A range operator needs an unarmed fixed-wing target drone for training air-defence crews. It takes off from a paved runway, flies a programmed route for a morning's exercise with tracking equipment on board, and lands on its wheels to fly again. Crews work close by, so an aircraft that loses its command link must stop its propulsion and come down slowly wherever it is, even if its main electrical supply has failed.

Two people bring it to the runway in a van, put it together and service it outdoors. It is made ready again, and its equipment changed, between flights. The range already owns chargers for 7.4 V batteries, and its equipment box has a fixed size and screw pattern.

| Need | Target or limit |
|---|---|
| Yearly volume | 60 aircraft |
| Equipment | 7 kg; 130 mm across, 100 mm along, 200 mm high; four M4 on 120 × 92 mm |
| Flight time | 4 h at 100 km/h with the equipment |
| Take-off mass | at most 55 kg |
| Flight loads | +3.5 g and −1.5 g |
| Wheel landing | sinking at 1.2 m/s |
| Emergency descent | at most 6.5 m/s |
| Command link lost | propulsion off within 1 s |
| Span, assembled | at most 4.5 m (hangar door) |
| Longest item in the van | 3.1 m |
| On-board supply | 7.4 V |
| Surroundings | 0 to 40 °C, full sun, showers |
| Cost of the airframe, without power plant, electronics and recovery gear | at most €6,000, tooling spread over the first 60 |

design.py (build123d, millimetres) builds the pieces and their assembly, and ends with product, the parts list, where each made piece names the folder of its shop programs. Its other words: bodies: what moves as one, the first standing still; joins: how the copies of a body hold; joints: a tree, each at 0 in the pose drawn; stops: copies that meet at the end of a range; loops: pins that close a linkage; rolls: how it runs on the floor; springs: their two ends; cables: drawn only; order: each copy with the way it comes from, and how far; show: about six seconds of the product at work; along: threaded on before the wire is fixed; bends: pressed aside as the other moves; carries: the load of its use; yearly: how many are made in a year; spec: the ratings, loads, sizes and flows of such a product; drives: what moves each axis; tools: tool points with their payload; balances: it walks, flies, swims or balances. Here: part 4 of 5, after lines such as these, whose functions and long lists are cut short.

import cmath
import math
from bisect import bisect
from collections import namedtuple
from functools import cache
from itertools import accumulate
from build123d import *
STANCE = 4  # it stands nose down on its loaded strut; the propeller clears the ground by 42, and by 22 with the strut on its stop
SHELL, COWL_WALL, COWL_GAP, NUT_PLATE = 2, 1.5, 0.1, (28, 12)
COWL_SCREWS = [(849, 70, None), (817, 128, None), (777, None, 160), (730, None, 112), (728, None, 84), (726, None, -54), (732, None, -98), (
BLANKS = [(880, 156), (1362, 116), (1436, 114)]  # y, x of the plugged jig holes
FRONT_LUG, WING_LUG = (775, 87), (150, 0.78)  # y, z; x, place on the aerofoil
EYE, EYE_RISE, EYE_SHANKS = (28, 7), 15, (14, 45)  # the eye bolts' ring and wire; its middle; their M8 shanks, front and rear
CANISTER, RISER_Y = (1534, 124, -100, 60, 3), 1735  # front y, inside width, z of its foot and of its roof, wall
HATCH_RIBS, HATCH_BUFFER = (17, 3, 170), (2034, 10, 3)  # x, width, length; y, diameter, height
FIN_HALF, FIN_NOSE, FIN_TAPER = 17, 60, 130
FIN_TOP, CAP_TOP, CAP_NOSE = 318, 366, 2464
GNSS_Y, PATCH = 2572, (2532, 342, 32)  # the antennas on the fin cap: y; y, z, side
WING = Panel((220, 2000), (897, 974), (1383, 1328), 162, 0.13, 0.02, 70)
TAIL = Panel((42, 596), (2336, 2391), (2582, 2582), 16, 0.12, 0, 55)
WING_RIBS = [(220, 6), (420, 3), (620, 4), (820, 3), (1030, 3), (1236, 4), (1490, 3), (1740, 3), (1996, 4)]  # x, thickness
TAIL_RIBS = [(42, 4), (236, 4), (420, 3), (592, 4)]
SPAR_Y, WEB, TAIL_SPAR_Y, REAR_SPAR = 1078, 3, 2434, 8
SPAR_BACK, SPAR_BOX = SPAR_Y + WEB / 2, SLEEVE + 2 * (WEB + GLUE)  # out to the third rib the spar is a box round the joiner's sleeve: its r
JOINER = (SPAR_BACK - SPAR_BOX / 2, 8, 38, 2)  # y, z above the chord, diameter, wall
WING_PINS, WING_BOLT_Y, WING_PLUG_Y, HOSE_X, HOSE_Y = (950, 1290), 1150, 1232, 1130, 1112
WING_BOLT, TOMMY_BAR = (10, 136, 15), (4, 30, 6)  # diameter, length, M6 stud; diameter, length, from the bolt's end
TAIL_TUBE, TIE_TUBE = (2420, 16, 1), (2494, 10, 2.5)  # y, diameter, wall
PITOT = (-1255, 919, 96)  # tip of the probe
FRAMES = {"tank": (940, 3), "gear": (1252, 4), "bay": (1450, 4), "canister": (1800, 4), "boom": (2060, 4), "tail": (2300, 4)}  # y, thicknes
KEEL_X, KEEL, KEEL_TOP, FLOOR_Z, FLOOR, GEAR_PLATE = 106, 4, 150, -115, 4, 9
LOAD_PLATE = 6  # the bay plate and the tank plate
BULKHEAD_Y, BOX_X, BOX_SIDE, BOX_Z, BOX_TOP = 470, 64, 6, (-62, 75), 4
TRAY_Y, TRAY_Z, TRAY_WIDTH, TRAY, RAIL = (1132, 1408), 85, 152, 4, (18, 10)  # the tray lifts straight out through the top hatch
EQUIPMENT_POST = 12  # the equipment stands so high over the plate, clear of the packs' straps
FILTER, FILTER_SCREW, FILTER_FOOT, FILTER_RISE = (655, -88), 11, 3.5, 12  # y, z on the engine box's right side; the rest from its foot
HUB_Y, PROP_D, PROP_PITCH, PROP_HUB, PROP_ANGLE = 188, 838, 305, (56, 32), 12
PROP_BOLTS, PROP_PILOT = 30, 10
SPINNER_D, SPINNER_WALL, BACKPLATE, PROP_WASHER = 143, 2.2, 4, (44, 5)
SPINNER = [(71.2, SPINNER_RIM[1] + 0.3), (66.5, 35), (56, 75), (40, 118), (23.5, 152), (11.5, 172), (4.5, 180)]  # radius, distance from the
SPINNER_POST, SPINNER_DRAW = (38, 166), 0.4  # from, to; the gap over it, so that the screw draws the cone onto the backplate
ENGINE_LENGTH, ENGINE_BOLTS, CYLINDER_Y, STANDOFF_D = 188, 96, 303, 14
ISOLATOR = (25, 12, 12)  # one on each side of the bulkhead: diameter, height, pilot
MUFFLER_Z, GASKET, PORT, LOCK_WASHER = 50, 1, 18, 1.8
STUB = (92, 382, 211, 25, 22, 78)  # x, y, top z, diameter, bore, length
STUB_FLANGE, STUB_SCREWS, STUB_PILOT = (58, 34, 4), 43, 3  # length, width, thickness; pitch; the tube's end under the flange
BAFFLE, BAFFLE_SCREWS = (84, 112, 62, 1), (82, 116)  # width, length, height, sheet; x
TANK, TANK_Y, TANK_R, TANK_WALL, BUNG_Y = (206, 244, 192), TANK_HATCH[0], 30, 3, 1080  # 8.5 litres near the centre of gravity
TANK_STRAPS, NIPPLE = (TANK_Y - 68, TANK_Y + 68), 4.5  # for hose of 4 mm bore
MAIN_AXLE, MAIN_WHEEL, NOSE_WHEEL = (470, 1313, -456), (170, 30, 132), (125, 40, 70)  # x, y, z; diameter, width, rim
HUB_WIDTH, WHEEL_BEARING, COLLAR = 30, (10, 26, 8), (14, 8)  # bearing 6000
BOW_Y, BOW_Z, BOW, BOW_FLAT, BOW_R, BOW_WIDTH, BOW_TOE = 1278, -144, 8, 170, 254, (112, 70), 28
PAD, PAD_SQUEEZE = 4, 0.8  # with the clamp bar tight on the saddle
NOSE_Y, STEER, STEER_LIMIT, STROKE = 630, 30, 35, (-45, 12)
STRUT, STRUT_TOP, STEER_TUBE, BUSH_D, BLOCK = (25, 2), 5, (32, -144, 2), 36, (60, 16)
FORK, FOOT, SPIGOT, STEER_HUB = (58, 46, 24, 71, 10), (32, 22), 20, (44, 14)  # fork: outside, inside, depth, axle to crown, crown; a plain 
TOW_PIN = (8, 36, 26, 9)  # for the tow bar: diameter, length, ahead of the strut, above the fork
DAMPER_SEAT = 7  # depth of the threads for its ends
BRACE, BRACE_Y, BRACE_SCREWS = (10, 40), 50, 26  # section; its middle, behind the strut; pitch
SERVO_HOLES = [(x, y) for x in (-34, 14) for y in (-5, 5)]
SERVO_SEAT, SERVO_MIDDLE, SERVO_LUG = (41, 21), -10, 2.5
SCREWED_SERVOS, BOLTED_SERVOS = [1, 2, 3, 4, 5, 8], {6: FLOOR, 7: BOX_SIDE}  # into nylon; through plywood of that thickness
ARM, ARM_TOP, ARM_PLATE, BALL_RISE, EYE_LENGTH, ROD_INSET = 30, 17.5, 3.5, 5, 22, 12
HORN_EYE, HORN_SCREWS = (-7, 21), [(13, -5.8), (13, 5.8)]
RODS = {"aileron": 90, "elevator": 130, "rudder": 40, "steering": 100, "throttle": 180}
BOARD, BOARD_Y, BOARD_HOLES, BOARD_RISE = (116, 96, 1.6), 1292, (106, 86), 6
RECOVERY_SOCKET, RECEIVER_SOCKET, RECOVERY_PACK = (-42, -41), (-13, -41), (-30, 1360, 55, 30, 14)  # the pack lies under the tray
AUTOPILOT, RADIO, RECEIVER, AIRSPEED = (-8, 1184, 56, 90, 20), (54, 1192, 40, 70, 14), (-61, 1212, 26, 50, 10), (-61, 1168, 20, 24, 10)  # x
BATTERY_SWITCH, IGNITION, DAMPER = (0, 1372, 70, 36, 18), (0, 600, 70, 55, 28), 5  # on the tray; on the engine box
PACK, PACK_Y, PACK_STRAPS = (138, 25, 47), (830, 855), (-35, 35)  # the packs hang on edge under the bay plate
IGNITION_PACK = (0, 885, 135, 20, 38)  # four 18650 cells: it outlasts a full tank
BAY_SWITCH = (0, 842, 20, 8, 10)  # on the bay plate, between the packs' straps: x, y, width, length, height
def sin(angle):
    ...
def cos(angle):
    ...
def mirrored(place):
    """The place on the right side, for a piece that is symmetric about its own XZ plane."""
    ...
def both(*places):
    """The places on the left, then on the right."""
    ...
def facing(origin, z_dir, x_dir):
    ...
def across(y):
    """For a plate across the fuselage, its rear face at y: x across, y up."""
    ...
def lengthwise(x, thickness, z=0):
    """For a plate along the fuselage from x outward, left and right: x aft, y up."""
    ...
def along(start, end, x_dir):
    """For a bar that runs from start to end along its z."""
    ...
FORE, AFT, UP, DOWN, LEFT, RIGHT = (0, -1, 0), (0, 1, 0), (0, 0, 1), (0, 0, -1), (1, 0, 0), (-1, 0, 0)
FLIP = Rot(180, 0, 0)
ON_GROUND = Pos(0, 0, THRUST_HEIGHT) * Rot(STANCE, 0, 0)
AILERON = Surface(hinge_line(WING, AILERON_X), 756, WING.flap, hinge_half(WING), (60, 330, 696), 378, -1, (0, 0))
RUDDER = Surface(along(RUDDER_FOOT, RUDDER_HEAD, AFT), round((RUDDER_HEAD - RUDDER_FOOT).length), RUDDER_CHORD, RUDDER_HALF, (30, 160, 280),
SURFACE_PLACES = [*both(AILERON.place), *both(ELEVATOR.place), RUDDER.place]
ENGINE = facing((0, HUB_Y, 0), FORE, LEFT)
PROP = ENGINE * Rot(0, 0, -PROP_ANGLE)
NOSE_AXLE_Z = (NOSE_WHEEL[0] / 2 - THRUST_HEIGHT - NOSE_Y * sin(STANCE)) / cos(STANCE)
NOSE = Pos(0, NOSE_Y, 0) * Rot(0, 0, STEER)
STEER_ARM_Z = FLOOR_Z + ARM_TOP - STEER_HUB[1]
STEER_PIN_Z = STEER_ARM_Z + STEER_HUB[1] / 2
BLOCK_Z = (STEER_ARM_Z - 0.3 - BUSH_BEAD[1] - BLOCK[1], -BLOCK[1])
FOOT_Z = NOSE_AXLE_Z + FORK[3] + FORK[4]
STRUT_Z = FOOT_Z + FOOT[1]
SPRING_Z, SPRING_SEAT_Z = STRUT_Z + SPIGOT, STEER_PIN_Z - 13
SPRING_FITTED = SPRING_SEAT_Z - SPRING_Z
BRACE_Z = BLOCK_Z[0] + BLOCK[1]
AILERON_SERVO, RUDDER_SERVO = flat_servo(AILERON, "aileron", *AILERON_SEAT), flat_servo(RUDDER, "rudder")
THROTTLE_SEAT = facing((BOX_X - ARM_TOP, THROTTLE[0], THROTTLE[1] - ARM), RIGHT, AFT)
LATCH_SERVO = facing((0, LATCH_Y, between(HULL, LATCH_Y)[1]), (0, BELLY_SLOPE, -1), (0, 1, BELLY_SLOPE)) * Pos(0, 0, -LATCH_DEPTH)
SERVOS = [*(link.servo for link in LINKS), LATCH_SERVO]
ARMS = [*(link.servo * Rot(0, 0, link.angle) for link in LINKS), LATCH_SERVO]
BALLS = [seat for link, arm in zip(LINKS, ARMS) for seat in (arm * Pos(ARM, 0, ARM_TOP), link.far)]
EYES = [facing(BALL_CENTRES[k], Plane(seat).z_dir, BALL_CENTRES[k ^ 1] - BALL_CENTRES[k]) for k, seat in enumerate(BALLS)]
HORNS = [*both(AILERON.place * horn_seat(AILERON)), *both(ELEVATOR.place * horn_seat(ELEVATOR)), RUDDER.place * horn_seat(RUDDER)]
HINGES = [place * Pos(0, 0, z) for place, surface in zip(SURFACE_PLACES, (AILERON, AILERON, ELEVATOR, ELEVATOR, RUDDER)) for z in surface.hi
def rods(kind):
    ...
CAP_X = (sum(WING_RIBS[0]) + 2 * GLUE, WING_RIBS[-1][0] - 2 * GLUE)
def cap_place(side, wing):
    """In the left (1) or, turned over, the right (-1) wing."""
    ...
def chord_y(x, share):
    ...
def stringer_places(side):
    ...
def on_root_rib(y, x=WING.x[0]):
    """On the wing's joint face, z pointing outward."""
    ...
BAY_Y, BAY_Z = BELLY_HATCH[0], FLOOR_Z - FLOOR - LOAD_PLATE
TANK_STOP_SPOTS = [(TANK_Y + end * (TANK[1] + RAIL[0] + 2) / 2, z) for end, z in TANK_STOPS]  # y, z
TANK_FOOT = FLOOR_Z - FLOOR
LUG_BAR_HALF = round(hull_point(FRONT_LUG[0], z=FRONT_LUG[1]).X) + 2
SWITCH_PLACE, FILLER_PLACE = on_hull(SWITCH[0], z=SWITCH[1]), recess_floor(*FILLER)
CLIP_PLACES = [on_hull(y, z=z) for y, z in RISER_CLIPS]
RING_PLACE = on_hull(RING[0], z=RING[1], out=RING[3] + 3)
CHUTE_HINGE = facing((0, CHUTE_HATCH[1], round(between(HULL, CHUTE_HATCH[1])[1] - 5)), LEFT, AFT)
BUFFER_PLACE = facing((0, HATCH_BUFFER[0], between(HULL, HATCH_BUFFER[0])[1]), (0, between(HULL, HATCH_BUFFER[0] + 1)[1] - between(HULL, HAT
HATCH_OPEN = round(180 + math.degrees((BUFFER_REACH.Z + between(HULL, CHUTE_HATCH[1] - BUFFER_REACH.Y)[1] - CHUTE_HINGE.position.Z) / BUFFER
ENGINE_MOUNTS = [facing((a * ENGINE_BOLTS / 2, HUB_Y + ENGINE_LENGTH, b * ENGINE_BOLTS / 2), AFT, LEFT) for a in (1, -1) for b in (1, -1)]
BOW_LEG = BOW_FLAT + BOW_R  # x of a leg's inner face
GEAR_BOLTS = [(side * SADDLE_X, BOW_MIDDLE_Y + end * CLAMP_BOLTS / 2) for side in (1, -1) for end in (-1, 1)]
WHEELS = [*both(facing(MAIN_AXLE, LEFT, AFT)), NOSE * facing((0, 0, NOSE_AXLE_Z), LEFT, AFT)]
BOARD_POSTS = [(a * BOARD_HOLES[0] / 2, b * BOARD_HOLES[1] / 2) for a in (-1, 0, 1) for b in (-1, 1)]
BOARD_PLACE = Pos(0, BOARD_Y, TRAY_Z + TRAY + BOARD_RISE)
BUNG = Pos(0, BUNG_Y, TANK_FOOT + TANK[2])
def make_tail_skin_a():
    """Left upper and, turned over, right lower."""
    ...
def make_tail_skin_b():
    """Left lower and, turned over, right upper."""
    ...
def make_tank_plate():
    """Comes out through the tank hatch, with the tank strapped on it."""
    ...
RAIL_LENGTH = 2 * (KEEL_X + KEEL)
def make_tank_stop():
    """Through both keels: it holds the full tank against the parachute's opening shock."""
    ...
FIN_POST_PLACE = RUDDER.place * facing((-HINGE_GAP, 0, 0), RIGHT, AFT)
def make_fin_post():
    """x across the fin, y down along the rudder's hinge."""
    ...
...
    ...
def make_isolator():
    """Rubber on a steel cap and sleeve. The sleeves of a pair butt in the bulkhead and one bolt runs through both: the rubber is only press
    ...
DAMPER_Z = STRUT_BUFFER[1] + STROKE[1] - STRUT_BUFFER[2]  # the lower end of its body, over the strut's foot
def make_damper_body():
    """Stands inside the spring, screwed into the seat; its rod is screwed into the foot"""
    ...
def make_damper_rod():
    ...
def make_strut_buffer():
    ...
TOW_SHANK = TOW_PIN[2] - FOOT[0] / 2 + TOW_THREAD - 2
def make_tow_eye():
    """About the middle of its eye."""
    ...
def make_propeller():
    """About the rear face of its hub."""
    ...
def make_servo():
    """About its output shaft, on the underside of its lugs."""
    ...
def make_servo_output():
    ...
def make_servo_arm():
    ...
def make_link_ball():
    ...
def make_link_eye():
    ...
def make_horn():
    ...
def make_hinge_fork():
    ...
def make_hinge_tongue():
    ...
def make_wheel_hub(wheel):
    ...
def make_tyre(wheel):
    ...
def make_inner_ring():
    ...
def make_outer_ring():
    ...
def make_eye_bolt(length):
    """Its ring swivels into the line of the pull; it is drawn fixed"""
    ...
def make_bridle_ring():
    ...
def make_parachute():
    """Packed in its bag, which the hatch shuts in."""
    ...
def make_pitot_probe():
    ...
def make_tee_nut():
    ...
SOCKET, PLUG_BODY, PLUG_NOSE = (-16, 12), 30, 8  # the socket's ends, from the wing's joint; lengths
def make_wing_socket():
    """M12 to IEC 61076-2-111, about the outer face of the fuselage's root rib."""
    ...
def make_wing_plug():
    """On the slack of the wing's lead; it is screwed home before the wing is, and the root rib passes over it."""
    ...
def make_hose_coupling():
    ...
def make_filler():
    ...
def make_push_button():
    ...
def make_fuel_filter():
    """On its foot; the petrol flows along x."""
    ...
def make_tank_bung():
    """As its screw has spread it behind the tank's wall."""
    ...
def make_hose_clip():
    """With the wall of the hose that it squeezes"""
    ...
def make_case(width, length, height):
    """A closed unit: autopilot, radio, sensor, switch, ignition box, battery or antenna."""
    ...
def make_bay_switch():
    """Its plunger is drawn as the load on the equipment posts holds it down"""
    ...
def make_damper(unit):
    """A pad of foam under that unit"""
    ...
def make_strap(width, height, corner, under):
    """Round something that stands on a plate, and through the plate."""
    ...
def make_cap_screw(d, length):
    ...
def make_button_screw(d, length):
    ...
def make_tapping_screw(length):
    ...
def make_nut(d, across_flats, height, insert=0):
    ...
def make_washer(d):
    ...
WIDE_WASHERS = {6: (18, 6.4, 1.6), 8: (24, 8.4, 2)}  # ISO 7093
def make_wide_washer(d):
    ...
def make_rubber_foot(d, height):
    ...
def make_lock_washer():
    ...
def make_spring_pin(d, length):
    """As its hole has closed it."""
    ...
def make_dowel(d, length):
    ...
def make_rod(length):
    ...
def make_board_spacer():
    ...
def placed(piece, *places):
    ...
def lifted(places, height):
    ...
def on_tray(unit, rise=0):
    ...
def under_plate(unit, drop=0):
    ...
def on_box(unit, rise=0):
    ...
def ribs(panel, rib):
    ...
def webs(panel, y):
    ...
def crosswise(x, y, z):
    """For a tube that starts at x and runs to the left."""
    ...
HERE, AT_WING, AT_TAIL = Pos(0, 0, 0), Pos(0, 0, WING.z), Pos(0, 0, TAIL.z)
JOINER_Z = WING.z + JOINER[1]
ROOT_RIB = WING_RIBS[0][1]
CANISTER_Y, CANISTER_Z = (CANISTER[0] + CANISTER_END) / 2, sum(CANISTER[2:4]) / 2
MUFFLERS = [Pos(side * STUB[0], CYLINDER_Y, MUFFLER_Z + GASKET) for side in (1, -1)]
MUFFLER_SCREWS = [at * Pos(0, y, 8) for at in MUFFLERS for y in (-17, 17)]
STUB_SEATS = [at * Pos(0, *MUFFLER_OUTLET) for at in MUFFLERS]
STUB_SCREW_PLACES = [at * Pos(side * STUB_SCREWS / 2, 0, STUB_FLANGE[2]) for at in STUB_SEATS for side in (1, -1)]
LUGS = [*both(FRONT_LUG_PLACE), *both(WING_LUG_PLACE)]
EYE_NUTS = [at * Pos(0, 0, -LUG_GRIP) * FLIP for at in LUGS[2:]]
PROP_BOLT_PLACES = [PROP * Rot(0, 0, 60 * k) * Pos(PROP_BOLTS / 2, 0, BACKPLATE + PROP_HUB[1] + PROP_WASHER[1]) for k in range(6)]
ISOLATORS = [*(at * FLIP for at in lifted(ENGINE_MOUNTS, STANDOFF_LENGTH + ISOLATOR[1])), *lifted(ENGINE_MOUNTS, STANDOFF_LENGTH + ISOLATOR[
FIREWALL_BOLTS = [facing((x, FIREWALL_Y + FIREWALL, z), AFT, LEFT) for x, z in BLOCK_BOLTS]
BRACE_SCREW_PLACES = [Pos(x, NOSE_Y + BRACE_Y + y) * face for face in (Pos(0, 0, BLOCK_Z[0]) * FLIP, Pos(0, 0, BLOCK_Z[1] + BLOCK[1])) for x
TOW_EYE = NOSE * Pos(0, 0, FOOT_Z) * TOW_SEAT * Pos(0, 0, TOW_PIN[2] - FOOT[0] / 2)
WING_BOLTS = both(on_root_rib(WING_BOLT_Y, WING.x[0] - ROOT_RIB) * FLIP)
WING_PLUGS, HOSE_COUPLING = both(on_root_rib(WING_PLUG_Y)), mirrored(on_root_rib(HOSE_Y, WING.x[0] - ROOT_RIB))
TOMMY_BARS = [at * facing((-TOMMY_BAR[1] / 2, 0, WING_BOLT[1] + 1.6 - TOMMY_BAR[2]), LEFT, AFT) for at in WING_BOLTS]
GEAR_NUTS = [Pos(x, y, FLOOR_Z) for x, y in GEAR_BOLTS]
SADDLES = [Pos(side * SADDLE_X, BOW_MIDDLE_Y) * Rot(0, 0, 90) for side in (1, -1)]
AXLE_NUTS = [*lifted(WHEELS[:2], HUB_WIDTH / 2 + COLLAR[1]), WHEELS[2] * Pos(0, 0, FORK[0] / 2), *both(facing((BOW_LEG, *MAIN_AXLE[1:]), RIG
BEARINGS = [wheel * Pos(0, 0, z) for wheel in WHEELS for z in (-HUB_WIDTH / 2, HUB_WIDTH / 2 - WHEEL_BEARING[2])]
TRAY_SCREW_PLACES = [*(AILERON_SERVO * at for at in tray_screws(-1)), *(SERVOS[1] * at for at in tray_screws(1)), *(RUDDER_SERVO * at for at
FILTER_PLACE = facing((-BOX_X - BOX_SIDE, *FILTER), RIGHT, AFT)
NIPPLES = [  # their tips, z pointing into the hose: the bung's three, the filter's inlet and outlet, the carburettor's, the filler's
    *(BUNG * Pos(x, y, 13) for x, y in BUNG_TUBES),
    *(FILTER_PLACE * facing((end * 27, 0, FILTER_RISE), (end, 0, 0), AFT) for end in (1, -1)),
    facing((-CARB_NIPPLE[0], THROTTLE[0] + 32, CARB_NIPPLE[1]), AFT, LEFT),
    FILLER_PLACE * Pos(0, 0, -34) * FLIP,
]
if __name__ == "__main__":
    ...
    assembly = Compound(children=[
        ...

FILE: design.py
        *placed(make_wing_rib(1), *ribs(WING, WING_RIBS[1])),  # Wing rib A
        *placed(make_nose_rib(), *ribs(WING, WING_RIBS[1])),  # Nose rib
        *placed(make_wing_rib(2), *ribs(WING, WING_RIBS[2])),  # Wing rib B
        *placed(make_wing_rib(3), *ribs(WING, WING_RIBS[3])),  # Wing rib C
        *placed(make_wing_rib(4), *ribs(WING, WING_RIBS[4])),  # Wing rib D
        *placed(make_wing_rib(5), *ribs(WING, WING_RIBS[5])),  # Wing rib E
        *placed(make_wing_rib(6), *ribs(WING, WING_RIBS[6])),  # Wing rib F
        *placed(make_wing_rib(7), *ribs(WING, WING_RIBS[7])),  # Wing rib G
        *placed(make_wing_rib(8), *ribs(WING, WING_RIBS[8])),  # Wing tip rib
        *placed(make_trailing_rib(), *both(*[AILERON.place * Pos(0, 0, z) for z in (rear_spar_span(WING, AILERON)[0], -8)])),  # Trailing rib
        *placed(make_wing_web(), *webs(WING, SPAR_Y)),  # Wing web
        *placed(make_box_web(), *webs(WING, SPAR_BACK - SPAR_BOX + WEB / 2)),  # Box web
        *placed(make_spar_cap(), *[cap_place(side, wing) for wing in (1, -1) for side in (1, -1)]),  # Spar cap
        *placed(make_upper_stringer(), *stringer_places(1)),  # Upper stringer
        *placed(make_lower_stringer(), *stringer_places(-1)),  # Lower stringer
        *placed(make_nose_strip(), *both(along(*[(x + 1, chord_y(x + 1, 0), WING.z) for x in CAP_X], AFT))),  # Nose strip
        *placed(make_wing_rear_spar(), *SURFACE_PLACES[:2]),  # Wing rear spar
        *placed(make_wing_sleeve(), *both(crosswise(WING.x[0], JOINER[0], JOINER_Z))),  # Wing sleeve
        *placed(make_wing_joiner(), crosswise(-JOINER_LENGTH / 2, JOINER[0], JOINER_Z)),  # Wing joiner-1
        *placed(make_dowel(6, 20), *both(*[on_root_rib(y, WING.x[0] - 10) for y in WING_PINS])),  # Incidence pin
        *placed(make_tee_nut(), *both(on_root_rib(WING_BOLT_Y, WING.x[0] + ROOT_RIB))),  # Tee nut
        *placed(make_wide_washer(6), *WING_BOLTS),  # Wing washer
        *placed(make_wing_bolt(), *lifted(WING_BOLTS, 1.6 - WING_BOLT[2])),  # Wing bolt
        *placed(make_spring_pin(*TOMMY_BAR[:2]), *TOMMY_BARS),  # Tommy bar
        *placed(make_wing_plug(), *lifted(WING_PLUGS, SOCKET[1])),  # Wing plug
        *placed(make_wing_socket(), *WING_PLUGS),  # Wing socket
        *placed(make_nut(16, 19, 4), *[at * FLIP for at in lifted(WING_PLUGS, -ROOT_RIB)]),  # Socket nut
        *placed(make_hose_coupling(), HOSE_COUPLING),  # Hose coupling-1
        *placed(make_left_aileron_frame(), SERVOS[0]),  # Left aileron frame-1
        *placed(make_right_aileron_frame(), SERVOS[1]),  # Right aileron frame-1
        *placed(make_left_aileron_tray(), SERVOS[0]),  # Left aileron tray-1
        *placed(make_right_aileron_tray(), SERVOS[1]),  # Right aileron tray-1
        *placed(make_left_aileron(), SURFACE_PLACES[0]),  # Left aileron-1
        *placed(make_right_aileron(), SURFACE_PLACES[1]),  # Right aileron-1
        *placed(make_pitot_backing(), AT_WING),  # Pitot backing-1
        *placed(make_pitot_pylon(), Pos(PITOT)),  # Pitot pylon-1
        *placed(make_pitot_probe(), facing(PITOT, AFT, LEFT)),  # Pitot probe-1
        # tail
        *placed(make_tail_skin_a(), AT_TAIL, AT_TAIL * Rot(0, 180, 0)),  # Tail skin A
        *placed(make_tail_skin_b(), AT_TAIL, AT_TAIL * Rot(0, 180, 0)),  # Tail skin B
        *placed(make_tail_rib(0), *ribs(TAIL, TAIL_RIBS[0])),  # Tail root rib
        *placed(make_tail_rib(1), *ribs(TAIL, TAIL_RIBS[1])),  # Tail rib A
        *placed(make_tail_rib(2), *ribs(TAIL, TAIL_RIBS[2])),  # Tail rib B
        *placed(make_tail_rib(3), *ribs(TAIL, TAIL_RIBS[3])),  # Tail tip rib
        *placed(make_tail_web(), *webs(TAIL, TAIL_SPAR_Y)),  # Tail web
        *placed(make_tail_rear_spar(), *SURFACE_PLACES[2:4]),  # Tail rear spar
        *placed(make_tail_joiner(), crosswise(-TAIL_TUBE_HALF, TAIL_TUBE[0], TAIL.z)),  # Tail joiner-1
        *placed(make_tie_tube(), crosswise(-TIE_HALF, TIE_TUBE[0], TAIL.z)),  # Tie tube-1
        *placed(make_button_screw(6, 16), *both(crosswise(TAIL.x[1], TIE_TUBE[0], TAIL.z))),  # Tail screw
        *placed(make_left_tail_fairing(), HERE),  # Left tail fairing-1
        *placed(make_right_tail_fairing(), HERE),  # Right tail fairing-1
        *placed(make_left_elevator(), SURFACE_PLACES[2]),  # Left elevator-1
        *placed(make_right_elevator(), SURFACE_PLACES[3]),  # Right elevator-1
        *placed(make_elevator_servo_mount(), HERE),  # Elevator servo mount-1
        *placed(make_fin_post(), FIN_POST_PLACE),  # Fin post-1
        *placed(make_stern_cap(), HERE),  # Stern cap-1
        *placed(make_fin_cap(), HERE),  # Fin cap-1
        *placed(make_rudder(), RUDDER.place),  # Rudder-1
        *placed(make_rudder_frame(), RUDDER_SERVO),  # Rudder frame-1
        *placed(make_rudder_tray(), RUDDER_SERVO),  # Rudder tray-1
        # servos and linkages, in the order: ailerons, elevators, rudder, steering, throttle, latch
        *placed(make_servo(), *SERVOS),  # Servo
        *placed(make_servo_output(), *ARMS),  # Servo output
        *placed(make_servo_arm(), *ARMS),  # Servo arm
        *placed(make_button_screw(3, 8), *lifted(ARMS, ARM_TOP)),  # Arm screw
        *placed(make_tapping_screw(9.5), *[SERVOS[k - 1] * Pos(x, y, SERVO_LUG) for k in SCREWED_SERVOS for x, y in SERVO_HOLES]),  # Servo screw
        *placed(make_button_screw(3, 14), *[SERVOS[k - 1] * Pos(x, y, SERVO_LUG) for k in BOLTED_SERVOS for x, y in SERVO_HOLES]),  # Servo bolt
        *placed(make_nut(3, 5.5, 2.4, 1.6), *[SERVOS[k - 1] * Pos(x, y, -wall) * FLIP * Rot(0, 0, 90) for k, wall in BOLTED_SERVOS.items() for x, y in SERVO_HOLES]),  # Servo nut
        *placed(make_tapping_screw(9.5), *TRAY_SCREW_PLACES),  # Servo tray screw
        *placed(make_link_ball(), *BALLS),  # Link ball
        *placed(make_link_eye(), *EYES),  # Link eye
        *placed(make_nut(3, 5.5, 2.4), *[eye * facing((EYE_LENGTH, 0, 0), LEFT, AFT) for eye in EYES]),  # Rod nut
        *placed(make_cap_screw(3, 12), *lifted(BALLS, 8)),  # Link screw
        *placed(make_rod(RODS["aileron"]), *rods("aileron")),  # Aileron rod
        *placed(make_rod(RODS["elevator"]), *rods("elevator")),  # Elevator rod
        *placed(make_rod(RODS["rudder"]), *rods("rudder")),  # Rudder rod-1
        *placed(make_rod(RODS["steering"]), *rods("steering")),  # Steering rod-1
        *placed(make_rod(RODS["throttle"]), *rods("throttle")),  # Throttle rod-1
        *placed(make_horn(), *HORNS),  # Horn
        *placed(make_tapping_screw(9.5), *[horn * Pos(x, y, 2) for horn in HORNS for x, y in HORN_SCREWS]),  # Horn screw
        *placed(make_hinge_fork(), *HINGES),  # Hinge fork
        *placed(make_hinge_tongue(), *HINGES),  # Hinge tongue
        # engine and propeller
        *placed(make_engine(), ENGINE),  # Engine-1
        *placed(make_crankshaft(), PROP),  # Crankshaft-1
        *placed(make_throttle_lever(), THROTTLE_SEAT),  # Throttle lever-1
        *placed(make_isolator(), *ISOLATORS),  # Isolator
        *placed(make_cap_screw(6, 45), *lifted(ISOLATORS[4:], ISOLATOR[1])),  # Isolator bolt
        *placed(make_engine_standoff(), *ENGINE_MOUNTS),  # Engine standoff
        *placed(make_cap_screw(6, 20), *[at * Pos(0, 0, -8) * FLIP for at in ENGINE_MOUNTS]),  # Engine screw
        *placed(make_muffler(), *MUFFLERS),  # Muffler
        *placed(make_exhaust_gasket(), *lifted(MUFFLERS, -GASKET)),  # Exhaust gasket
        *placed(make_lock_washer(), *MUFFLER_SCREWS),  # Muffler washer
        *placed(make_cap_screw(5, 20), *lifted(MUFFLER_SCREWS, LOCK_WASHER)),  # Muffler screw
        *placed(make_exhaust_stub(), *lifted(STUB_SEATS, -STUB_PILOT)),  # Exhaust stub
        *placed(make_stub_flange(), *STUB_SEATS),  # Stub flange
        *placed(make_lock_washer(), *STUB_SCREW_PLACES),  # Muffler washer
        *placed(make_cap_screw(5, 16), *lifted(STUB_SCREW_PLACES, LOCK_WASHER)),  # Stub screw
        *placed(make_baffle(), *[Pos(side * sum(BAFFLE_SCREWS) / 2, CYLINDER_Y, -46 - BAFFLE[3]) for side in (1, -1)]),  # Baffle
        *placed(make_button_screw(4, 8), *[Pos(side * x, CYLINDER_Y, -46 - BAFFLE[3]) * FLIP for side in (1, -1) for x in BAFFLE_SCREWS]),  # Baffle screw
        *placed(make_backplate(), PROP),  # Backplate-1
        *placed(make_propeller(), PROP * Pos(0, 0, BACKPLATE)),  # Propeller-1
        *placed(make_propeller_washer(), PROP * Pos(0, 0, BACKPLATE + PROP_HUB[1])),  # Propeller washer-1
        *placed(make_lock_washer(), *PROP_BOLT_PLACES),  # Hub washer
        *placed(make_cap_screw(5, 55), *lifted(PROP_BOLT_PLACES, LOCK_WASHER)),  # Propeller bolt
        *placed(make_spinner_post(), PROP * Pos(0, 0, SPINNER_POST[0] - POST_STUD)),  # Spinner post-1
        *placed(make_spinner(), PROP),  # Spinner-1
        *placed(make_button_screw(4, 25), PROP * Pos(0, 0, SPINNER[-1][1])),  # Spinner screw-1
        # fuel
        *placed(make_fuel_tank(), Pos(0, TANK_Y, TANK_Z)),  # Fuel tank-1
        *placed(make_tank_bung(), BUNG),  # Tank bung-1
        *placed(make_strap(TANK[0], TANK[2], TANK_R, LOAD_PLATE), *[Pos(0, y, TANK_FOOT) for y in TANK_STRAPS]),  # Tank strap
        *placed(make_tank_plate(), Pos(0, 0, BAY_Z)),  # Tank plate-1
        *placed(make_tank_stop(), *[crosswise(-RAIL_LENGTH / 2, y, z) for y, z in TANK_STOP_SPOTS]),  # Tank stop
        *placed(make_fuel_filter(), FILTER_PLACE),  # Fuel filter-1
        *placed(make_tapping_screw(9.5), *[FILTER_PLACE * Pos(0, side * FILTER_SCREW, FILTER_FOOT) for side in (1, -1)]),  # Filter screw
        *placed(make_hose_clip(), *lifted(NIPPLES, -7)),  # Hose clip
        *placed(make_filler(), FILLER_PLACE),  # Fuel filler-1
        *placed(make_nut(20, 24, 4), FILLER_PLACE * Pos(0, 0, -2.5) * FLIP),  # Filler nut-1
        # landing gear
        *placed(make_main_bow(), Pos(0, BOW_Y, BOW_Z)),  # Main bow-1
        *placed(make_bow_saddle(), *[at * Pos(0, 0, FLOOR_Z - GEAR_PLATE) * FLIP for at in SADDLES]),  # Bow saddle
        *placed(make_bow_pad(), *lifted(SADDLES, BOW_Z + BOW - PAD_SQUEEZE)),  # Bow pad
        *placed(make_clamp_bar(), *lifted(SADDLES, BOW_Z - BOW)),  # Clamp bar
        *placed(make_button_screw(6, 40), *[Pos(x, y, BOW_Z - BOW) * FLIP for x, y in GEAR_BOLTS]),  # Gear bolt
        *placed(make_tee_nut(), *GEAR_NUTS),  # Gear nut
        *placed(make_main_axle(), *both(crosswise(BOW_LEG - AXLE_STUD, *MAIN_AXLE[1:]))),  # Main axle
        *placed(make_wheel_hub(MAIN_WHEEL), *WHEELS[:2]),  # Main hub
        *placed(make_tyre(MAIN_WHEEL), *WHEELS[:2]),  # Main tyre
        *placed(make_wheel_hub(NOSE_WHEEL), WHEELS[2]),  # Nose hub-1
        *placed(make_tyre(NOSE_WHEEL), WHEELS[2]),  # Nose tyre-1
        *placed(make_inner_ring(), *BEARINGS),  # Bearing inner ring
        *placed(make_outer_ring(), *BEARINGS),  # Bearing outer ring
        *placed(make_bearing_spacer(), *lifted(WHEELS, WHEEL_BEARING[2] - HUB_WIDTH / 2)),  # Bearing spacer
        *placed(make_wheel_collar(), *lifted(WHEELS, HUB_WIDTH / 2), WHEELS[2] * Pos(0, 0, -FORK[1] / 2)),  # Wheel collar
        *placed(make_washer(8), *AXLE_NUTS),  # Axle washer
        *placed(make_nut(8, 13, 6.8, 2.4), *lifted(AXLE_NUTS, 1.6)),  # Axle nut
        *placed(make_nose_axle(), WHEELS[2] * Pos(0, 0, -FORK[0] / 2 - AXLE_HEAD[1])),  # Nose axle-1
        *placed(make_nose_fork(), NOSE * Pos(0, 0, NOSE_AXLE_Z) * across(FORK[2] / 2)),  # Nose fork-1
        *placed(make_button_screw(5, 16), *[NOSE * Pos(x, y, FOOT_Z - FORK[4]) * FLIP for x, y in FOOT_SCREWS]),  # Fork screw
        *placed(make_strut_foot(), NOSE * Pos(0, 0, FOOT_Z)),  # Strut foot-1
        *placed(make_tow_eye(), TOW_EYE),  # Tow eye-1
        *placed(make_dowel(*TOW_PIN[:2]), TOW_EYE * facing((-TOW_PIN[1] / 2, 0, 0), LEFT, AFT)),  # Tow pin-1
        *placed(make_spring_pin(4, 24), NOSE * facing((0, -12, STRUT_Z + SPIGOT / 2), AFT, LEFT)),  # Foot pin-1
        *placed(make_nose_strut(), NOSE * Pos(0, 0, STRUT_Z)),  # Nose strut-1
        *placed(make_strut_spring(), NOSE * Pos(0, 0, SPRING_Z)),  # Strut spring-1
        *placed(make_damper_body(), NOSE * Pos(0, 0, SPRING_Z + DAMPER_Z)),  # Damper body-1
        *placed(make_damper_rod(), NOSE * Pos(0, 0, SPRING_Z - DAMPER_SEAT)),  # Damper rod-1
        *placed(make_strut_buffer(), NOSE * Pos(0, 0, SPRING_Z)),  # Strut buffer-1
        *placed(make_spring_seat(), NOSE * Pos(0, 0, SPRING_SEAT_Z)),  # Spring seat-1

        *placed(make_steering_tube(), NOSE * Pos(0, 0, STEER_TUBE[1])),  # Steering tube-1
        *placed(make_steering_arm(), NOSE * Pos(0, 0, STEER_ARM_Z)),  # Steering arm-1
        *placed(make_spring_pin(6, 40), NOSE * facing((0, -20, STEER_PIN_Z), AFT, LEFT)),  # Steering pin-1
        *placed(make_strut_block(), *[Pos(0, NOSE_Y, z) for z in BLOCK_Z]),  # Strut block
        *placed(make_strut_brace(), Pos(0, NOSE_Y + BRACE_Y, BRACE_Z)),  # Strut brace-1
        *placed(make_cap_screw(5, 30), *BRACE_SCREW_PLACES),  # Brace screw
        *placed(make_wide_washer(6), *FIREWALL_BOLTS),  # Mount washer
        *placed(make_cap_screw(6, 25), *lifted(FIREWALL_BOLTS, 1.6)),  # Mount bolt
        *placed(make_steering_bush(), *[Pos(0, NOSE_Y, z - 2) for z in BLOCK_Z]),  # Steering bush
        # recovery
        *placed(make_hatch_sill(), HERE),  # Hatch sill-1
        *placed(make_canister_side(), *[Pos(0, CANISTER_Y) * place for place in lengthwise(CANISTER[1] / 2, CANISTER[4], CANISTER_Z)]),  # Canister side
        *placed(make_canister_end(), *[Pos(0, 0, CANISTER_Z) * across(y) for y in (CANISTER[0], CANISTER_END + CANISTER[4])]),  # Canister end
        *placed(make_canister_roof(), Pos(0, CANISTER_Y, CANISTER[3])),  # Canister roof-1
        *placed(make_parachute(), HERE),  # Parachute-1
        *placed(make_parachute_hatch(), HERE),  # Parachute hatch-1
        *placed(make_dowel(3, 60), CHUTE_HINGE * Pos(0, 0, -KNUCKLE_X[1])),  # Hatch pin-1
        *placed(make_rubber_foot(*HATCH_BUFFER[1:]), BUFFER_PLACE * FLIP),  # Hatch buffer-1
        *placed(make_lug_bar(), crosswise(-LUG_BAR_HALF, *FRONT_LUG)),  # Lug bar-1
        *placed(make_left_front_lug_block(), HERE),  # Left front lug block-1
        *placed(make_right_front_lug_block(), HERE),  # Right front lug block-1
        *placed(make_left_wing_lug_block(), HERE),  # Left wing lug block-1
        *placed(make_right_wing_lug_block(), HERE),  # Right wing lug block-1
        *placed(make_eye_bolt(EYE_SHANKS[0]), *LUGS[:2]),  # Front eye bolt
        *placed(make_eye_bolt(EYE_SHANKS[1]), *LUGS[2:]),  # Wing eye bolt
        *placed(make_wide_washer(8), *EYE_NUTS),  # Eye washer
        *placed(make_nut(8, 13, 6.8, 2.4), *lifted(EYE_NUTS, WIDE_WASHERS[8][2])),  # Eye nut
        *placed(make_bridle_ring(), RING_PLACE),  # Bridle ring-1
        *placed(make_riser_clip(0), CLIP_PLACES[0]),  # Fin clip-1
        *placed(make_riser_clip(1), CLIP_PLACES[1]),  # Stern clip-1
        # electrics
        *placed(make_power_board(), BOARD_PLACE),  # Power board-1
        *placed(make_board_spacer(), *[BOARD_PLACE * Pos(x, y, -BOARD_RISE) for x, y in BOARD_POSTS]),  # Board spacer
        *placed(make_button_screw(3, 16), *[BOARD_PLACE * Pos(x, y, BOARD[2]) for x, y in BOARD_POSTS]),  # Board screw
        *placed(make_nut(3, 5.5, 2.4), *[Pos(x, BOARD_Y + y, TRAY_Z) * FLIP for x, y in BOARD_POSTS]),  # Board nut
        *placed(make_damper(AUTOPILOT), on_tray(AUTOPILOT)),  # Autopilot damper-1
        *placed(make_case(*AUTOPILOT[2:]), on_tray(AUTOPILOT, DAMPER)),  # Autopilot-1
        *placed(make_case(*RADIO[2:]), on_tray(RADIO)),  # Command radio-1
        *placed(make_case(*RECEIVER[2:]), on_tray(RECEIVER)),  # Backup receiver-1
        *placed(make_case(*AIRSPEED[2:]), on_tray(AIRSPEED)),  # Airspeed sensor-1
        *placed(make_case(*BATTERY_SWITCH[2:]), on_tray(BATTERY_SWITCH)),  # Battery switch-1
        *placed(make_case(*RECOVERY_PACK[2:]), on_tray(RECOVERY_PACK, -TRAY) * FLIP),  # Recovery battery-1
        *placed(make_case(*PACK), *[under_plate((0, y)) for y in PACK_Y]),  # Flight battery
        *placed(make_strap(PACK[1] + PACK_Y[1] - PACK_Y[0], PACK[2], 1, LOAD_PLATE), *[under_plate((x, sum(PACK_Y) / 2)) * Rot(0, 0, 90) for x in PACK_STRAPS]),  # Battery strap
        *placed(make_damper(IGNITION), on_box(IGNITION)),  # Ignition damper-1
        *placed(make_case(*IGNITION[2:]), on_box(IGNITION, DAMPER)),  # Ignition unit-1
        *placed(make_strap(IGNITION[2], DAMPER + IGNITION[4], 1, BOX_TOP), on_box(IGNITION)),  # Unit strap-1
        *placed(make_case(*IGNITION_PACK[2:]), under_plate(IGNITION_PACK)),  # Ignition battery-1
        *placed(make_strap(*IGNITION_PACK[3:], 1, LOAD_PLATE), under_plate(IGNITION_PACK) * Rot(0, 0, 90)),  # Ignition strap-1
        *placed(make_bay_switch(), Pos(*BAY_SWITCH[:2], BAY_Z + LOAD_PLATE)),  # Bay switch-1
        *placed(make_push_button(), SWITCH_PLACE),  # Ignition switch-1
        *placed(make_push_button(), mirrored(SWITCH_PLACE)),  # Main switch-1
        *placed(make_nut(12, 15, 3), *both(SWITCH_PLACE * Pos(0, 0, -SHELL - 0.05) * FLIP)),  # Switch nut
        *placed(make_case(28, 28, 5), Pos(0, GNSS_Y, CAP_TOP)),  # Satellite antenna-1
        *placed(make_case(PATCH[2], PATCH[2], 3), facing((FIN_HALF + 0.5, *PATCH[:2]), LEFT, AFT) * Rot(0, 0, 45)),  # Command antenna-1
    ])


# ---------------------------------------------------------------- the product

def at(*point):
    """A point of the aircraft as it stands on the ground."""
    return [round(v, 3) for v in (ON_GROUND * Pos(Vector(*point))).position]


def way(*direction):
    return [round(v, 5) for v in Vector(*direction).normalized().rotate(Axis.X, STANCE)]


def out_of(place):
    return Plane(place).z_dir


def axis_of(place):
    return {"at": at(place.position), "axis": way(out_of(place))}


def copies(name, *numbers):
    return [f"{name}-{k}" for k in numbers]


def run_of(name, count, k=1):
    """The k-th run of so many copies."""
    return copies(name, *range(count * (k - 1) + 1, count * k + 1))


def thread(d, pitch, start, end, male=False):
    return {"male": male, "d": d, "pitch": pitch, "from": list(start), "to": list(end)}


def made(material, finish, *names, **more):
    return {name: {"folder": name.lower().replace(" ", "_"), "material": material, "finish": finish, **more} for name in names}


def bought(what, finish, grams, *threads, **more):
    return {"bought": what, "finish": finish, "grams": grams, **({"threads": list(threads)} if threads else {}), **more}


def standard(what, *names, **more):
    return {name: {"bought": what, **more} for name in names}


def pair(*names):
    return [f"{side} {name}" for name in names for side in ("Left", "Right")]


WHITE, BLACK, NYLON = "white paint", "black plastic", "white plastic"
ENGINE_UNIT = "two-stroke petrol motor, flat twin 170 cc 10 kW with carburettor, spark plugs and Hall sensor"
SERVO_UNIT = "brushless servo 40 x 20 x 38, 7.4 V 4 A, 6.5 N m, sealed"
LINK_UNIT, HINGE_UNIT = "ball link M3", "pin hinge 4 mm"
CYLINDER_Z = HUB_Y - CYLINDER_Y
BODY_STRAPS, COWL_STRAPS = [*(f"Spine strap {k}" for k in "ABCDEF"), *(f"Belly strap {k}" for k in "ABC")], ["Upper cowl strap", "Lower cowl strap"]

PIECES = {
    **made("ABS", WHITE, *pair("fuselage", "upper wing skin", "lower wing skin"), "Tail skin A", "Tail skin B"),
    **made("PC", WHITE, *pair("cowl")),
    **made("plywood", "plywood", "Tank frame", "Gear frame", "Bay frame", "Canister frame", "Boom frame", "Tail frame", "Keel", "Floor", "Bay plate", "Tank plate", "Gear plate"),
    **made("plywood", "black paint", "Firewall", "Box side", "Box top", "Engine bulkhead"),
    **made("plywood", "plywood", "Equipment tray", "Canister side", "Canister end", "Canister roof", "Fuselage root rib", "Fin post", "Wing web", "Box web", "Tail web"),
    **made("plywood", "plywood", "Wing root rib", "Nose rib", *(f"Wing rib {k}" for k in "ABCDEFG"), "Tail root rib", "Tail rib A", "Tail rib B", "Tail tip rib"),
    **made("plywood", WHITE, "Wing tip rib", "Trailing rib"),
    **made("spruce", "spruce", "Upper longeron", "Lower longeron", "Tray rail", "Tank stop", "Spar cap", "Upper stringer", "Lower stringer", "Nose strip"),
    **made("spruce", WHITE, "Wing rear spar", "Tail rear spar"),
    **made("cedar", WHITE, *pair("aileron", "elevator"), "Rudder"),
    **made("PA12", WHITE, *pair("outlet duct", "aileron tray", "tail fairing"), "Top hatch", "Belly hatch", "Tank hatch", "Gear cover", "Parachute hatch", "Rudder tray", "Stern cap", "Fin cap"),
    **made("PA12", NYLON, *pair("aileron frame", "front lug block", "wing lug block"), "Hatch frame", "Belly frame", "Tank ledge", "Rudder frame", "Elevator servo mount", "Hatch sill", "Pitot backing"),
    **made("PA12", NYLON, *BODY_STRAPS, *COWL_STRAPS),
    **made("PA12", BLACK, "Spinner", "Pitot pylon", "Fin clip", "Stern clip"),
    **made("aluminium 7075-T6", "aluminium", "Wing joiner", "Tail joiner", "Clamp bar", "Lug bar"),
    **made("aluminium 7075-T6", "#e2e6ea paint", "Main bow"),
    **made("aluminium 6061-T6", "aluminium", "Centre sleeve", "Wing sleeve", "Tie tube", "Engine standoff", "Exhaust stub", "Propeller washer", "Spinner post", "Wing bolt"),
    **made("aluminium 6061-T6", "aluminium", "Bow saddle", "Strut block", "Strut brace", "Steering tube", "Steering arm", "Spring seat", "Wheel collar", "Bearing spacer"),
    **made("aluminium 6061-T6", "black paint", "Backplate", "Nose fork", "Strut foot"),
    **made("aluminium 5052-H32", "aluminium", "Baffle", "Stub flange"),
    **made("stainless steel 304", "stainless steel", "Nose strut"),
    **made("stainless steel 303", "blackened steel", "Nose axle"),
    **made("alloy steel 42CrMo4", "zinc steel", "Main axle"),
    **made("spring steel", "steel", "Strut spring"),
    **made("acetal (POM)", NYLON, "Steering bush"),
    **made("HDPE", NYLON, "Fuel tank"),
    **made("rubber NBR", "black rubber", "Bow pad"),
    **made("foam", "dark grey foam", "Autopilot damper", "Ignition damper"),
    **made("FR4", "green", "Power board"),
    "Engine": bought(ENGINE_UNIT, "#222326 paint", 3550,
        *(thread(5, 0.8, (side * STUB[0], MUFFLER_Z, CYLINDER_Z + d), (side * STUB[0], MUFFLER_Z - 14, CYLINDER_Z + d)) for side in (1, -1) for d in (-17, 17)),
        *(thread(4, 0.7, (side * x, -46, CYLINDER_Z), (side * x, -36, CYLINDER_Z)) for side in (1, -1) for x in BAFFLE_SCREWS), material="aluminium"),
    "Crankshaft": bought(ENGINE_UNIT, "steel", 400, thread(5, 0.8, (0, 0, SPINNER_POST[0] - 2), (0, 0, SPINNER_POST[0] - 13)),
        *(thread(5, 0.8, *((PROP_BOLTS / 2 * cos(60 * k), PROP_BOLTS / 2 * sin(60 * k), z) for z in (0, -17))) for k in range(6)), material="steel"),
    "Throttle lever": bought(ENGINE_UNIT, "steel", 12, thread(3, 0.5, (0, 0, 0), (0, 0, -4)), material="steel"),
    "Muffler": bought("welded aluminium muffler for an 85 cc cylinder, with flanged outlet", "black paint", 170,
        *(thread(5, 0.8, *((side * STUB_SCREWS / 2, MUFFLER_OUTLET[0], MUFFLER_OUTLET[1] - depth) for depth in (0, 14))) for side in (1, -1)), material="aluminium"),
    **dict.fromkeys(pair("heat shield"), bought("self-adhesive aluminised glass-cloth mat 0.8 mm, cut from the roll", "aluminium", 30)),
    "Exhaust gasket": bought("exhaust gasket for an 85 cc cylinder", "dark grey paint", 3),
    **dict.fromkeys(("Muffler washer", "Hub washer"), bought("wedge-locking washer pair M5", "zinc steel", 0.6, material="steel")),
    "Isolator": bought("half of a through-bolted rubber-metal engine mount 25 x 12, for M6", "black rubber", 14),
    "Damper body": bought("hydraulic damper 15 x 6, stroke 60, 330 N", "blackened steel", 55,
        thread(6, 1, *((0, 0, SPRING_FITTED - DAMPER_Z + z) for z in (0, DAMPER_SEAT)), True), material="steel"),
    "Damper rod": bought("hydraulic damper 15 x 6, stroke 60, 330 N", "chrome", 20, thread(6, 1, (0, 0, 0), (0, 0, DAMPER_SEAT), True), material="steel"),
    "Strut buffer": bought("polyurethane buffer 13 x 6 x 20, 90 Shore A", "black rubber", 3, material="TPU", flexible=True),
    "Tow eye": bought("eye bolt M8, DIN 444", "blackened steel", 18, thread(8, 1.25, (0, 0, -TOW_SHANK), (0, 0, -9), True), material="steel"),
    "Propeller": bought("beech propeller 33 x 12, varnished and balanced", "beech", 380, material="beech"),
    "Servo": bought(SERVO_UNIT, BLACK, 85, material="aluminium"),
    "Servo output": bought(SERVO_UNIT, "steel", 3, thread(3, 0.5, (0, 0, 15.5), (0, 0, 8.5)), material="steel"),
    "Servo arm": bought("servo arm 30 mm, 25-tooth spline", "black paint", 4, thread(3, 0.5, (ARM, 0, ARM_TOP), (ARM, 0, ARM_TOP - ARM_PLATE)), material="aluminium"),
    "Link ball": bought(LINK_UNIT, "brass", 1, material="brass"),
    "Link eye": bought(LINK_UNIT, BLACK, 1, thread(3, 0.5, (EYE_LENGTH, 0, 0), (10, 0, 0)), material="PA6"),
    "Horn": bought("control horn 21 mm, M3", "black paint", 4, thread(3, 0.5, (HORN_EYE[0], -2, HORN_EYE[1]), (HORN_EYE[0], 2, HORN_EYE[1])), material="aluminium"),
    "Hinge fork": bought(HINGE_UNIT, NYLON, 0.4, material="PA6"),
    "Hinge tongue": bought(HINGE_UNIT, NYLON, 0.3, material="PA6"),
    "Main hub": bought("wheel 170 x 30 for two 6000 bearings", BLACK, 190, material="PA6-GF30"),
    "Main tyre": bought("wheel 170 x 30 for two 6000 bearings", "black rubber", 230, material="rubber"),
    "Nose hub": bought("wheel 125 x 40 for two 6000 bearings", "aluminium", 110, material="aluminium"),
    "Nose tyre": bought("wheel 125 x 40 for two 6000 bearings", "black rubber", 190, material="rubber"),
    "Parachute": bought("packed recovery parachute 16 m2 with sprung drogue, reefing cutter, disconnect and bag", "orange fabric", 2000),
    **{name: bought(f"high-tensile swivel eye bolt M8 x {length}, breaks at 12 kN in any direction", finish, grams, thread(8, 1.25, (0, 0, -length), (0, 0, 0), True), material="steel")
       for name, length, finish, grams in zip(("Front eye bolt", "Wing eye bolt"), EYE_SHANKS, ("zinc steel", "blackened steel"), (32, 42))},
    "Bridle ring": bought("forged parachute harness ring 56 x 5, proof load 11 kN", "zinc steel", 25, material="steel"),
    "Pitot probe": bought("total-pressure probe 8 x 114 with hose nipple", "stainless steel", 18, material="stainless steel"),
    **dict.fromkeys(("Nut plate", "Floor nut"), bought("self-locking bond-on nut plate M4", "stainless steel", 3, thread(4, 0.7, (0, 0, 0), (0, 0, 6)), material="stainless steel")),
    **dict.fromkeys(("Tee nut", "Gear nut"), bought("self-locking tee nut M6", "zinc steel", 4, thread(6, 1, (0, 0, -5.5), (0, 0, 1.2)), material="steel")),
    "Foot pin": bought("coiled spring pin 4 x 24, ISO 8748", "steel", 2, material="spring steel"),
    "Steering pin": bought("coiled spring pin 6 x 40, ISO 8748", "steel", 7, material="spring steel"),
    "Tommy bar": bought("coiled spring pin 4 x 30, ISO 8748", "steel", 2, material="spring steel"),
    **dict.fromkeys(("Wing washer", "Mount washer"), bought("large washer M6, ISO 7093", "zinc steel", 2.8, material="steel")),
    "Eye washer": bought("large washer M8, ISO 7093", "zinc steel", 6.2, material="steel"),
    "Equipment post": bought("hexagon spacer M4 x 12, tapped through", "aluminium", 1, thread(4, 0.7, (0, 0, 0), (0, 0, EQUIPMENT_POST)), material="aluminium"),
    "Firewall grommet": bought("grommet for a 12 mm hole in a 9 mm wall, bore 6", "black rubber", 2, material="rubber NBR"),
    "Frame grommet": bought("grommet for an 18 mm hole in a 4 mm wall, bore 13", "black rubber", 2, material="rubber NBR"),
    "Tank grommet": bought("grommet for an 18 mm hole in a 3 mm wall, bore 13", "black rubber", 2, material="rubber NBR"),
    "Hose clip": bought("spring band clip for 6 mm hose", "zinc steel", 0.5, material="spring steel"),
    "Blanking plug": bought("ribbed push-in plug for a 7 mm hole", BLACK, 0.3, material="PA6"),
    "Wing plug": bought("keyed cable plug M12 x 1, 3 poles, 12 A", BLACK, 12, thread(12, 1, (0, 0, -PLUG_NOSE), (0, 0, 0), True)),
    "Wing socket": bought("keyed panel socket M12 x 1, 3 poles, 12 A", BLACK, 12,
        thread(12, 1, (0, 0, SOCKET[1]), (0, 0, SOCKET[1] - PLUG_NOSE - 2)), thread(16, 1.5, (0, 0, SOCKET[0]), (0, 0, 0), True)),
    "Socket nut": bought("panel nut M16 x 1.5", "brass", 3, thread(16, 1.5, (0, 0, 0), (0, 0, 4)), material="brass"),
    "Hose coupling": bought("push-in bulkhead union for 4 mm hose", BLACK, 4, material="PA6"),
    "Fuel filler": bought("self-closing fuelling valve M20 x 1", "#1d2f55 paint", 22, thread(20, 1, (0, 0, -24), (0, 0, 0), True), material="aluminium"),
    "Filler nut": bought("panel nut M20 x 1", "aluminium", 2, thread(20, 1, (0, 0, 0), (0, 0, 4)), material="aluminium"),
    "Fuel filter": bought("in-line petrol filter on a foot, for 4 mm hose", "aluminium", 12, material="aluminium"),
    "Tank bung": bought("expanding petrol tank bung 25 mm with felt pickup, fill and vent tubes", "black rubber", 45, material="rubber FKM"),
    **dict.fromkeys(("Ignition switch", "Main switch"), bought("latching push button M12, 12 V 3 A", BLACK, 12, thread(12, 0.75, (0, 0, -22), (0, 0, 0), True))),
    "Battery switch": bought("dual battery switch 7.4 V 2 x 40 A with ideal diodes and charging sockets", BLACK, 55),  # electronic: the main switch works it through its lead
    "Switch nut": bought("panel nut M12 x 0.75", "brass", 2, thread(12, 0.75, (0, 0, 0), (0, 0, 3)), material="brass"),
    "Bay switch": bought("sealed snap-action switch 20 x 8 x 10 with plunger, normally open", BLACK, 4),
    "Ignition unit": bought("twin capacitor-discharge ignition 7.4 V 1 A", "aluminium", 190),
    "Ignition battery": bought("lithium-ion pack 7.4 V 7 Ah with protection circuit and thermistor", "blue plastic", 200),
    "Flight battery": bought("lithium pack 7.4 V 5 Ah 50 A with protection circuit and thermistor", "blue plastic", 290),
    "Recovery battery": bought("lithium pack 7.4 V 0.8 Ah 8 A with protection circuit and thermistor", "blue plastic", 48),
    "Autopilot": bought("autopilot 7.4 V 3 W with inertial unit, barometer and flight recorder", BLACK, 90),
    "Command radio": bought("command and telemetry radio 5 V 2 W", "aluminium", 45),
    "Backup receiver": bought("backup receiver 3.3 V 0.2 W", BLACK, 15),
    "Airspeed sensor": bought("differential pressure sensor 5 V 0.05 W", BLACK, 6),
    "Satellite antenna": bought("active GNSS patch antenna 28 x 28", BLACK, 14),
    "Command antenna": bought("patch antenna 32 x 32", BLACK, 8),
    "Tank strap": bought("webbing strap 25 mm with hook and loop", "black fabric", 22, material="fabric", flexible=True),
    "Battery strap": bought("webbing strap 25 mm with hook and loop", "black fabric", 8, material="fabric", flexible=True),
    **dict.fromkeys(("Ignition strap", "Unit strap"), bought("webbing strap 25 mm with hook and loop", "black fabric", 5, material="fabric", flexible=True)),
    "Board spacer": bought("nylon spacer 3 x 6", NYLON, 0.2, material="PA6"),
    # Hatch and tail screws have a nylon locking patch; every other metal thread without a locking nut or washer gets threadlocker
    **standard("BEARING 6000", "Bearing inner ring", "Bearing outer ring"),
    **standard("INSERT M4x6", "Hatch insert"),
    **standard("FOOT 10x3", "Hatch buffer"),
    **standard("TAPPING 2.9x9.5", "Cover screw", "Servo screw", "Servo tray screw", "Horn screw", "Filter screw"),
    **standard("TAPPING 2.9x13", "Tray screw"),
    **standard("ISO7380 M3x8", "Arm screw"),
    **standard("ISO7380 M3x14", "Servo bolt"),
    **standard("ISO7380 M3x16", "Board screw"),
    **standard("ISO7380 M4x8", "Hatch screw", "Baffle screw"),
    **standard("ISO7380 M4x12", "Post screw"),
    **standard("ISO7380 M4x12", "Cowl screw", finish="blackened steel"),
    **standard("ISO7380 M4x20", "Bay screw"),
    **standard("ISO7380 M4x25", "Spinner screw"),
    **standard("ISO7380 M5x16", "Fork screw"),
    **standard("ISO7380 M6x16", "Tail screw", finish="blackened steel"),
    **standard("ISO7380 M6x40", "Gear bolt"),
    **standard("ISO4762 M3x12", "Link screw"),
    **standard("ISO4762 M5x16", "Stub screw"),
    **standard("ISO4762 M5x20", "Muffler screw"),
    **standard("ISO4762 M5x30", "Brace screw"),
    **standard("ISO4762 M5x55", "Propeller bolt"),
    **standard("ISO4762 M6x20", "Engine screw"),
    **standard("ISO4762 M6x25", "Mount bolt"),
    **standard("ISO4762 M6x45", "Isolator bolt"),
    **standard("ISO7089 M4", "Bay washer"),
    **standard("ISO7089 M8", "Axle washer"),
    **standard("ISO4032 M3", "Board nut", "Rod nut"),
    **standard("ISO10511 M3", "Servo nut"),
    **standard("ISO7040 M8", "Axle nut", "Eye nut"),
    **standard("ISO2338 3x60", "Hatch pin"),
    **standard("ISO2338 6x20", "Incidence pin"),
    **standard("ISO2338 8x36", "Tow pin"),
    **{f"{kind.title()} rod": {"bought": f"ROD M3x{length}"} for kind, length in RODS.items()},
}

# What each servo works, and the rod between them
CONTROLS = ["left aileron", "right aileron", "left elevator", "right elevator", "rudder", "steering", "throttle"]
ROD_COPIES = ["Aileron rod-1", "Aileron rod-2", "Elevator rod-1", "Elevator rod-2", "Rudder rod-1", "Steering rod-1", "Throttle rod-1"]
SURFACE_COPIES = [f"{name.capitalize()}-1" for name in CONTROLS[:5]]
THROWS = [(-15, 20), (-20, 15), (-20, 30), (-30, 20), (-25, 25), (-STEER - STEER_LIMIT, STEER_LIMIT - STEER), (-37, 37)]
PIVOTS = [*SURFACE_PLACES, NOSE * Pos(0, 0, BLOCK_Z[0]), THROTTLE_SEAT * Pos(0, -ARM, 10)]
WHEEL_NAMES, HUBS, TYRES = ["left wheel", "right wheel", "nose wheel"], ["Main hub-1", "Main hub-2", "Nose hub-1"], ["Main tyre-1", "Main tyre-2", "Nose tyre-1"]


def ball(k):
    return [f"Link ball-{k}", f"Link screw-{k}"]


def servo_arm(k):
    return [f"Servo output-{k}", f"Servo arm-{k}", f"Arm screw-{k}"]


# The engine gives a little on its isolators and the bow is the main gear's spring; both count with the airframe
BODIES = {
    "airframe": ["Floor-1"],
    "propeller": ["Crankshaft-1", "Backplate-1", "Propeller-1", "Propeller washer-1", *run_of("Hub washer", 6), *run_of("Propeller bolt", 6), "Spinner post-1", "Spinner-1", "Spinner screw-1"],
    **{name: [SURFACE_COPIES[k - 1], f"Horn-{k}", *run_of("Horn screw", 2, k), *run_of("Hinge tongue", 3, k), *ball(2 * k)] for k, name in enumerate(CONTROLS[:5], 1)},
    "steering": ["Steering tube-1", "Steering arm-1", "Steering pin-1", "Spring seat-1", "Damper body-1", *ball(12)],
    "throttle": ["Throttle lever-1", *ball(14)],
    **{f"{name} servo": [*servo_arm(k), *ball(2 * k - 1)] for k, name in enumerate(CONTROLS, 1)},
    **{f"{name} rod": [ROD_COPIES[k - 1], *run_of("Link eye", 2, k), *run_of("Rod nut", 2, k)] for k, name in enumerate(CONTROLS, 1)},
    "strut": ["Nose strut-1", "Strut foot-1", "Foot pin-1", "Strut spring-1", "Nose fork-1", *run_of("Fork screw", 2), "Nose axle-1", "Axle washer-3", "Axle nut-3",
              "Damper rod-1", "Strut buffer-1", "Tow eye-1", "Tow pin-1", *run_of("Bearing inner ring", 2, 3), "Bearing spacer-3", *run_of("Wheel collar", 2, 2)],
    **{name: [HUBS[k - 1], TYRES[k - 1], *run_of("Bearing outer ring", 2, k)] for k, name in enumerate(WHEEL_NAMES, 1)},
    "latch": servo_arm(8),
    "hatch": ["Parachute hatch-1"],
}


def hinge(name, place, on="airframe", **more):
    return {"name": name, "type": "hinge", "on": on, "moves": name, **axis_of(place), **more}


JOINTS = [
    hinge("propeller", ENGINE),
    *(hinge(name, place, range=list(throw)) for name, place, throw in zip(CONTROLS, PIVOTS, THROWS)),
    *(hinge(f"{name} servo", servo) for name, servo in zip(CONTROLS, SERVOS)),
    *(hinge(f"{name} rod", eye, f"{name} servo") for name, eye in zip(CONTROLS, EYES[::2])),  # both ends of each rod are balls that work in one plane
    {"name": "strut", "type": "slide", "on": "steering", "moves": "strut", **axis_of(NOSE * Pos(0, 0, STEER_PIN_Z)), "range": list(STROKE)},
    *(hinge(name, place, on) for name, place, on in zip(WHEEL_NAMES, WHEELS, ("airframe", "airframe", "strut"))),
    hinge("latch", LATCH_SERVO, range=[0, 90]),
    hinge("hatch", CHUTE_HINGE, range=[0, HATCH_OPEN], after={"latch": 90}, holds_by=["Servo arm-8", "Parachute hatch-1"]),  # latched when shut; once free, the air stream swings it back and keeps it there
]


def glued(to, *others):
    return [[other, to, "glue"] for other in others]


def side_joins(k, side):
    """The bonds of the left (1) or right (2) half of the fuselage, wing and tailplane."""
    shell, web, tail_web, spar, tail_spar = f"{side} fuselage-1", f"Wing web-{k}", f"Tail web-{k}", f"Wing rear spar-{k}", f"Tail rear spar-{k}"
    wing_ribs = [f"Wing {name}-{k}" for name in ("root rib", *(f"rib {letter}" for letter in "ABCDEFG"), "tip rib")]
    tail_ribs = [f"Tail {name}-{k}" for name in ("root rib", "rib A", "rib B", "tip rib")]
    skins, caps = [f"{side} upper wing skin-1", f"{side} lower wing skin-1"], run_of("Spar cap", 2, k)
    frames = [f"{name.capitalize()} frame-1" for name in FRAMES]
    box_web, nose_rib, upper, lower = f"Box web-{k}", f"Nose rib-{k}", run_of("Upper stringer", 3, k), run_of("Lower stringer", 2, k)
    return [
        *glued(shell, "Firewall-1", *frames, "Fin post-1", "Stern cap-1", "Fin cap-1", "Elevator servo mount-1", "Hatch frame-1", "Belly frame-1", "Hatch sill-1", f"Fuselage root rib-{k}"),
        *glued(shell, *(f"{side} {name}-1" for name in ("outlet duct", "front lug block", "wing lug block", "tail fairing")), *run_of("Nut plate", len(COWL_SCREWS), k)),
        *glued(shell, "Tank ledge-1", *(f"{name}-1" for name in BODY_STRAPS)),
        *glued(f"{side} cowl-1", f"{side} heat shield-1", *(f"{name}-1" for name in COWL_STRAPS)),
        *([plug, shell, "press"] for plug in run_of("Blanking plug", len(BLANKS), k)),
        *glued(f"Keel-{k}", "Floor-1", "Firewall-1", "Gear plate-1", *frames[:3], "Centre sleeve-1", *run_of("Tray rail", 2), *run_of("Tank stop", 3), "Lug bar-1", f"{side} wing lug block-1"),
        *glued(f"Canister side-{k}", "Hatch sill-1", "Canister roof-1", *run_of("Canister end", 2)),
        *glued(f"Canister end-{k}", "Hatch sill-1", "Canister roof-1"),
        *glued(f"Box side-{k}", "Firewall-1", "Engine bulkhead-1", "Box top-1"),
        *glued(f"{side} front lug block-1", "Firewall-1", "Lug bar-1"),
        *(join for frame in frames[2:] for join in glued(frame, f"Upper longeron-{k}", f"Lower longeron-{k}")),
        *glued(f"Fuselage root rib-{k}", "Centre sleeve-1", f"Wing washer-{k}", f"{side} wing lug block-1"),
        *glued(web, *wing_ribs, *caps),
        *glued(box_web, wing_ribs[0], nose_rib, wing_ribs[2], *caps),
        *(join for strip in (*upper, f"Nose strip-{k}") for join in glued(strip, *wing_ribs[2:-1])),
        *(join for strip in lower for join in glued(strip, *wing_ribs[1:6])),
        *glued(nose_rib, upper[0], f"Nose strip-{k}"),
        *glued(wing_ribs[1], *upper[1:]),
        *glued(spar, *wing_ribs, *run_of("Trailing rib", 2, k), *run_of("Hinge fork", 3, k)),
        *(join for skin in skins for join in glued(skin, *wing_ribs, nose_rib, spar, f"Nose strip-{k}")),
        *glued(skins[0], caps[0], *upper, skins[1]),
        *glued(skins[1], caps[1], *lower, f"{side} aileron frame-1"),
        *glued(f"Wing sleeve-{k}", wing_ribs[0], web, box_web),  # filled epoxy also beds both its ends on the caps
        *glued(wing_ribs[0], f"Tee nut-{k}", *run_of("Incidence pin", 2, k)),
        *glued(tail_web, *tail_ribs),
        *glued(tail_spar, *tail_ribs, *run_of("Hinge fork", 3, k + 2)),
        *(join for skin in (f"Tail skin A-{k}", f"Tail skin B-{k}") for join in glued(skin, *tail_ribs, tail_web, tail_spar)),
        *glued(f"{side} tail fairing-1", "Tail joiner-1"),
        [f"Steering bush-{k}", f"Strut block-{k}", "snap"],
        *glued(f"Bow saddle-{k}", f"Bow pad-{k}"),
        [f"Tank strap-{k}", "Fuel tank-1", "tie"], [f"Tank strap-{k}", "Tank plate-1", "tie"],
        [f"Exhaust stub-{k}", f"Stub flange-{k}", "weld"],
        [f"Tommy bar-{k}", f"Wing bolt-{k}", "press"],
        *([f"Battery strap-{k}", other, "tie"] for other in ("Bay plate-1", *run_of("Flight battery", 2))),
    ]
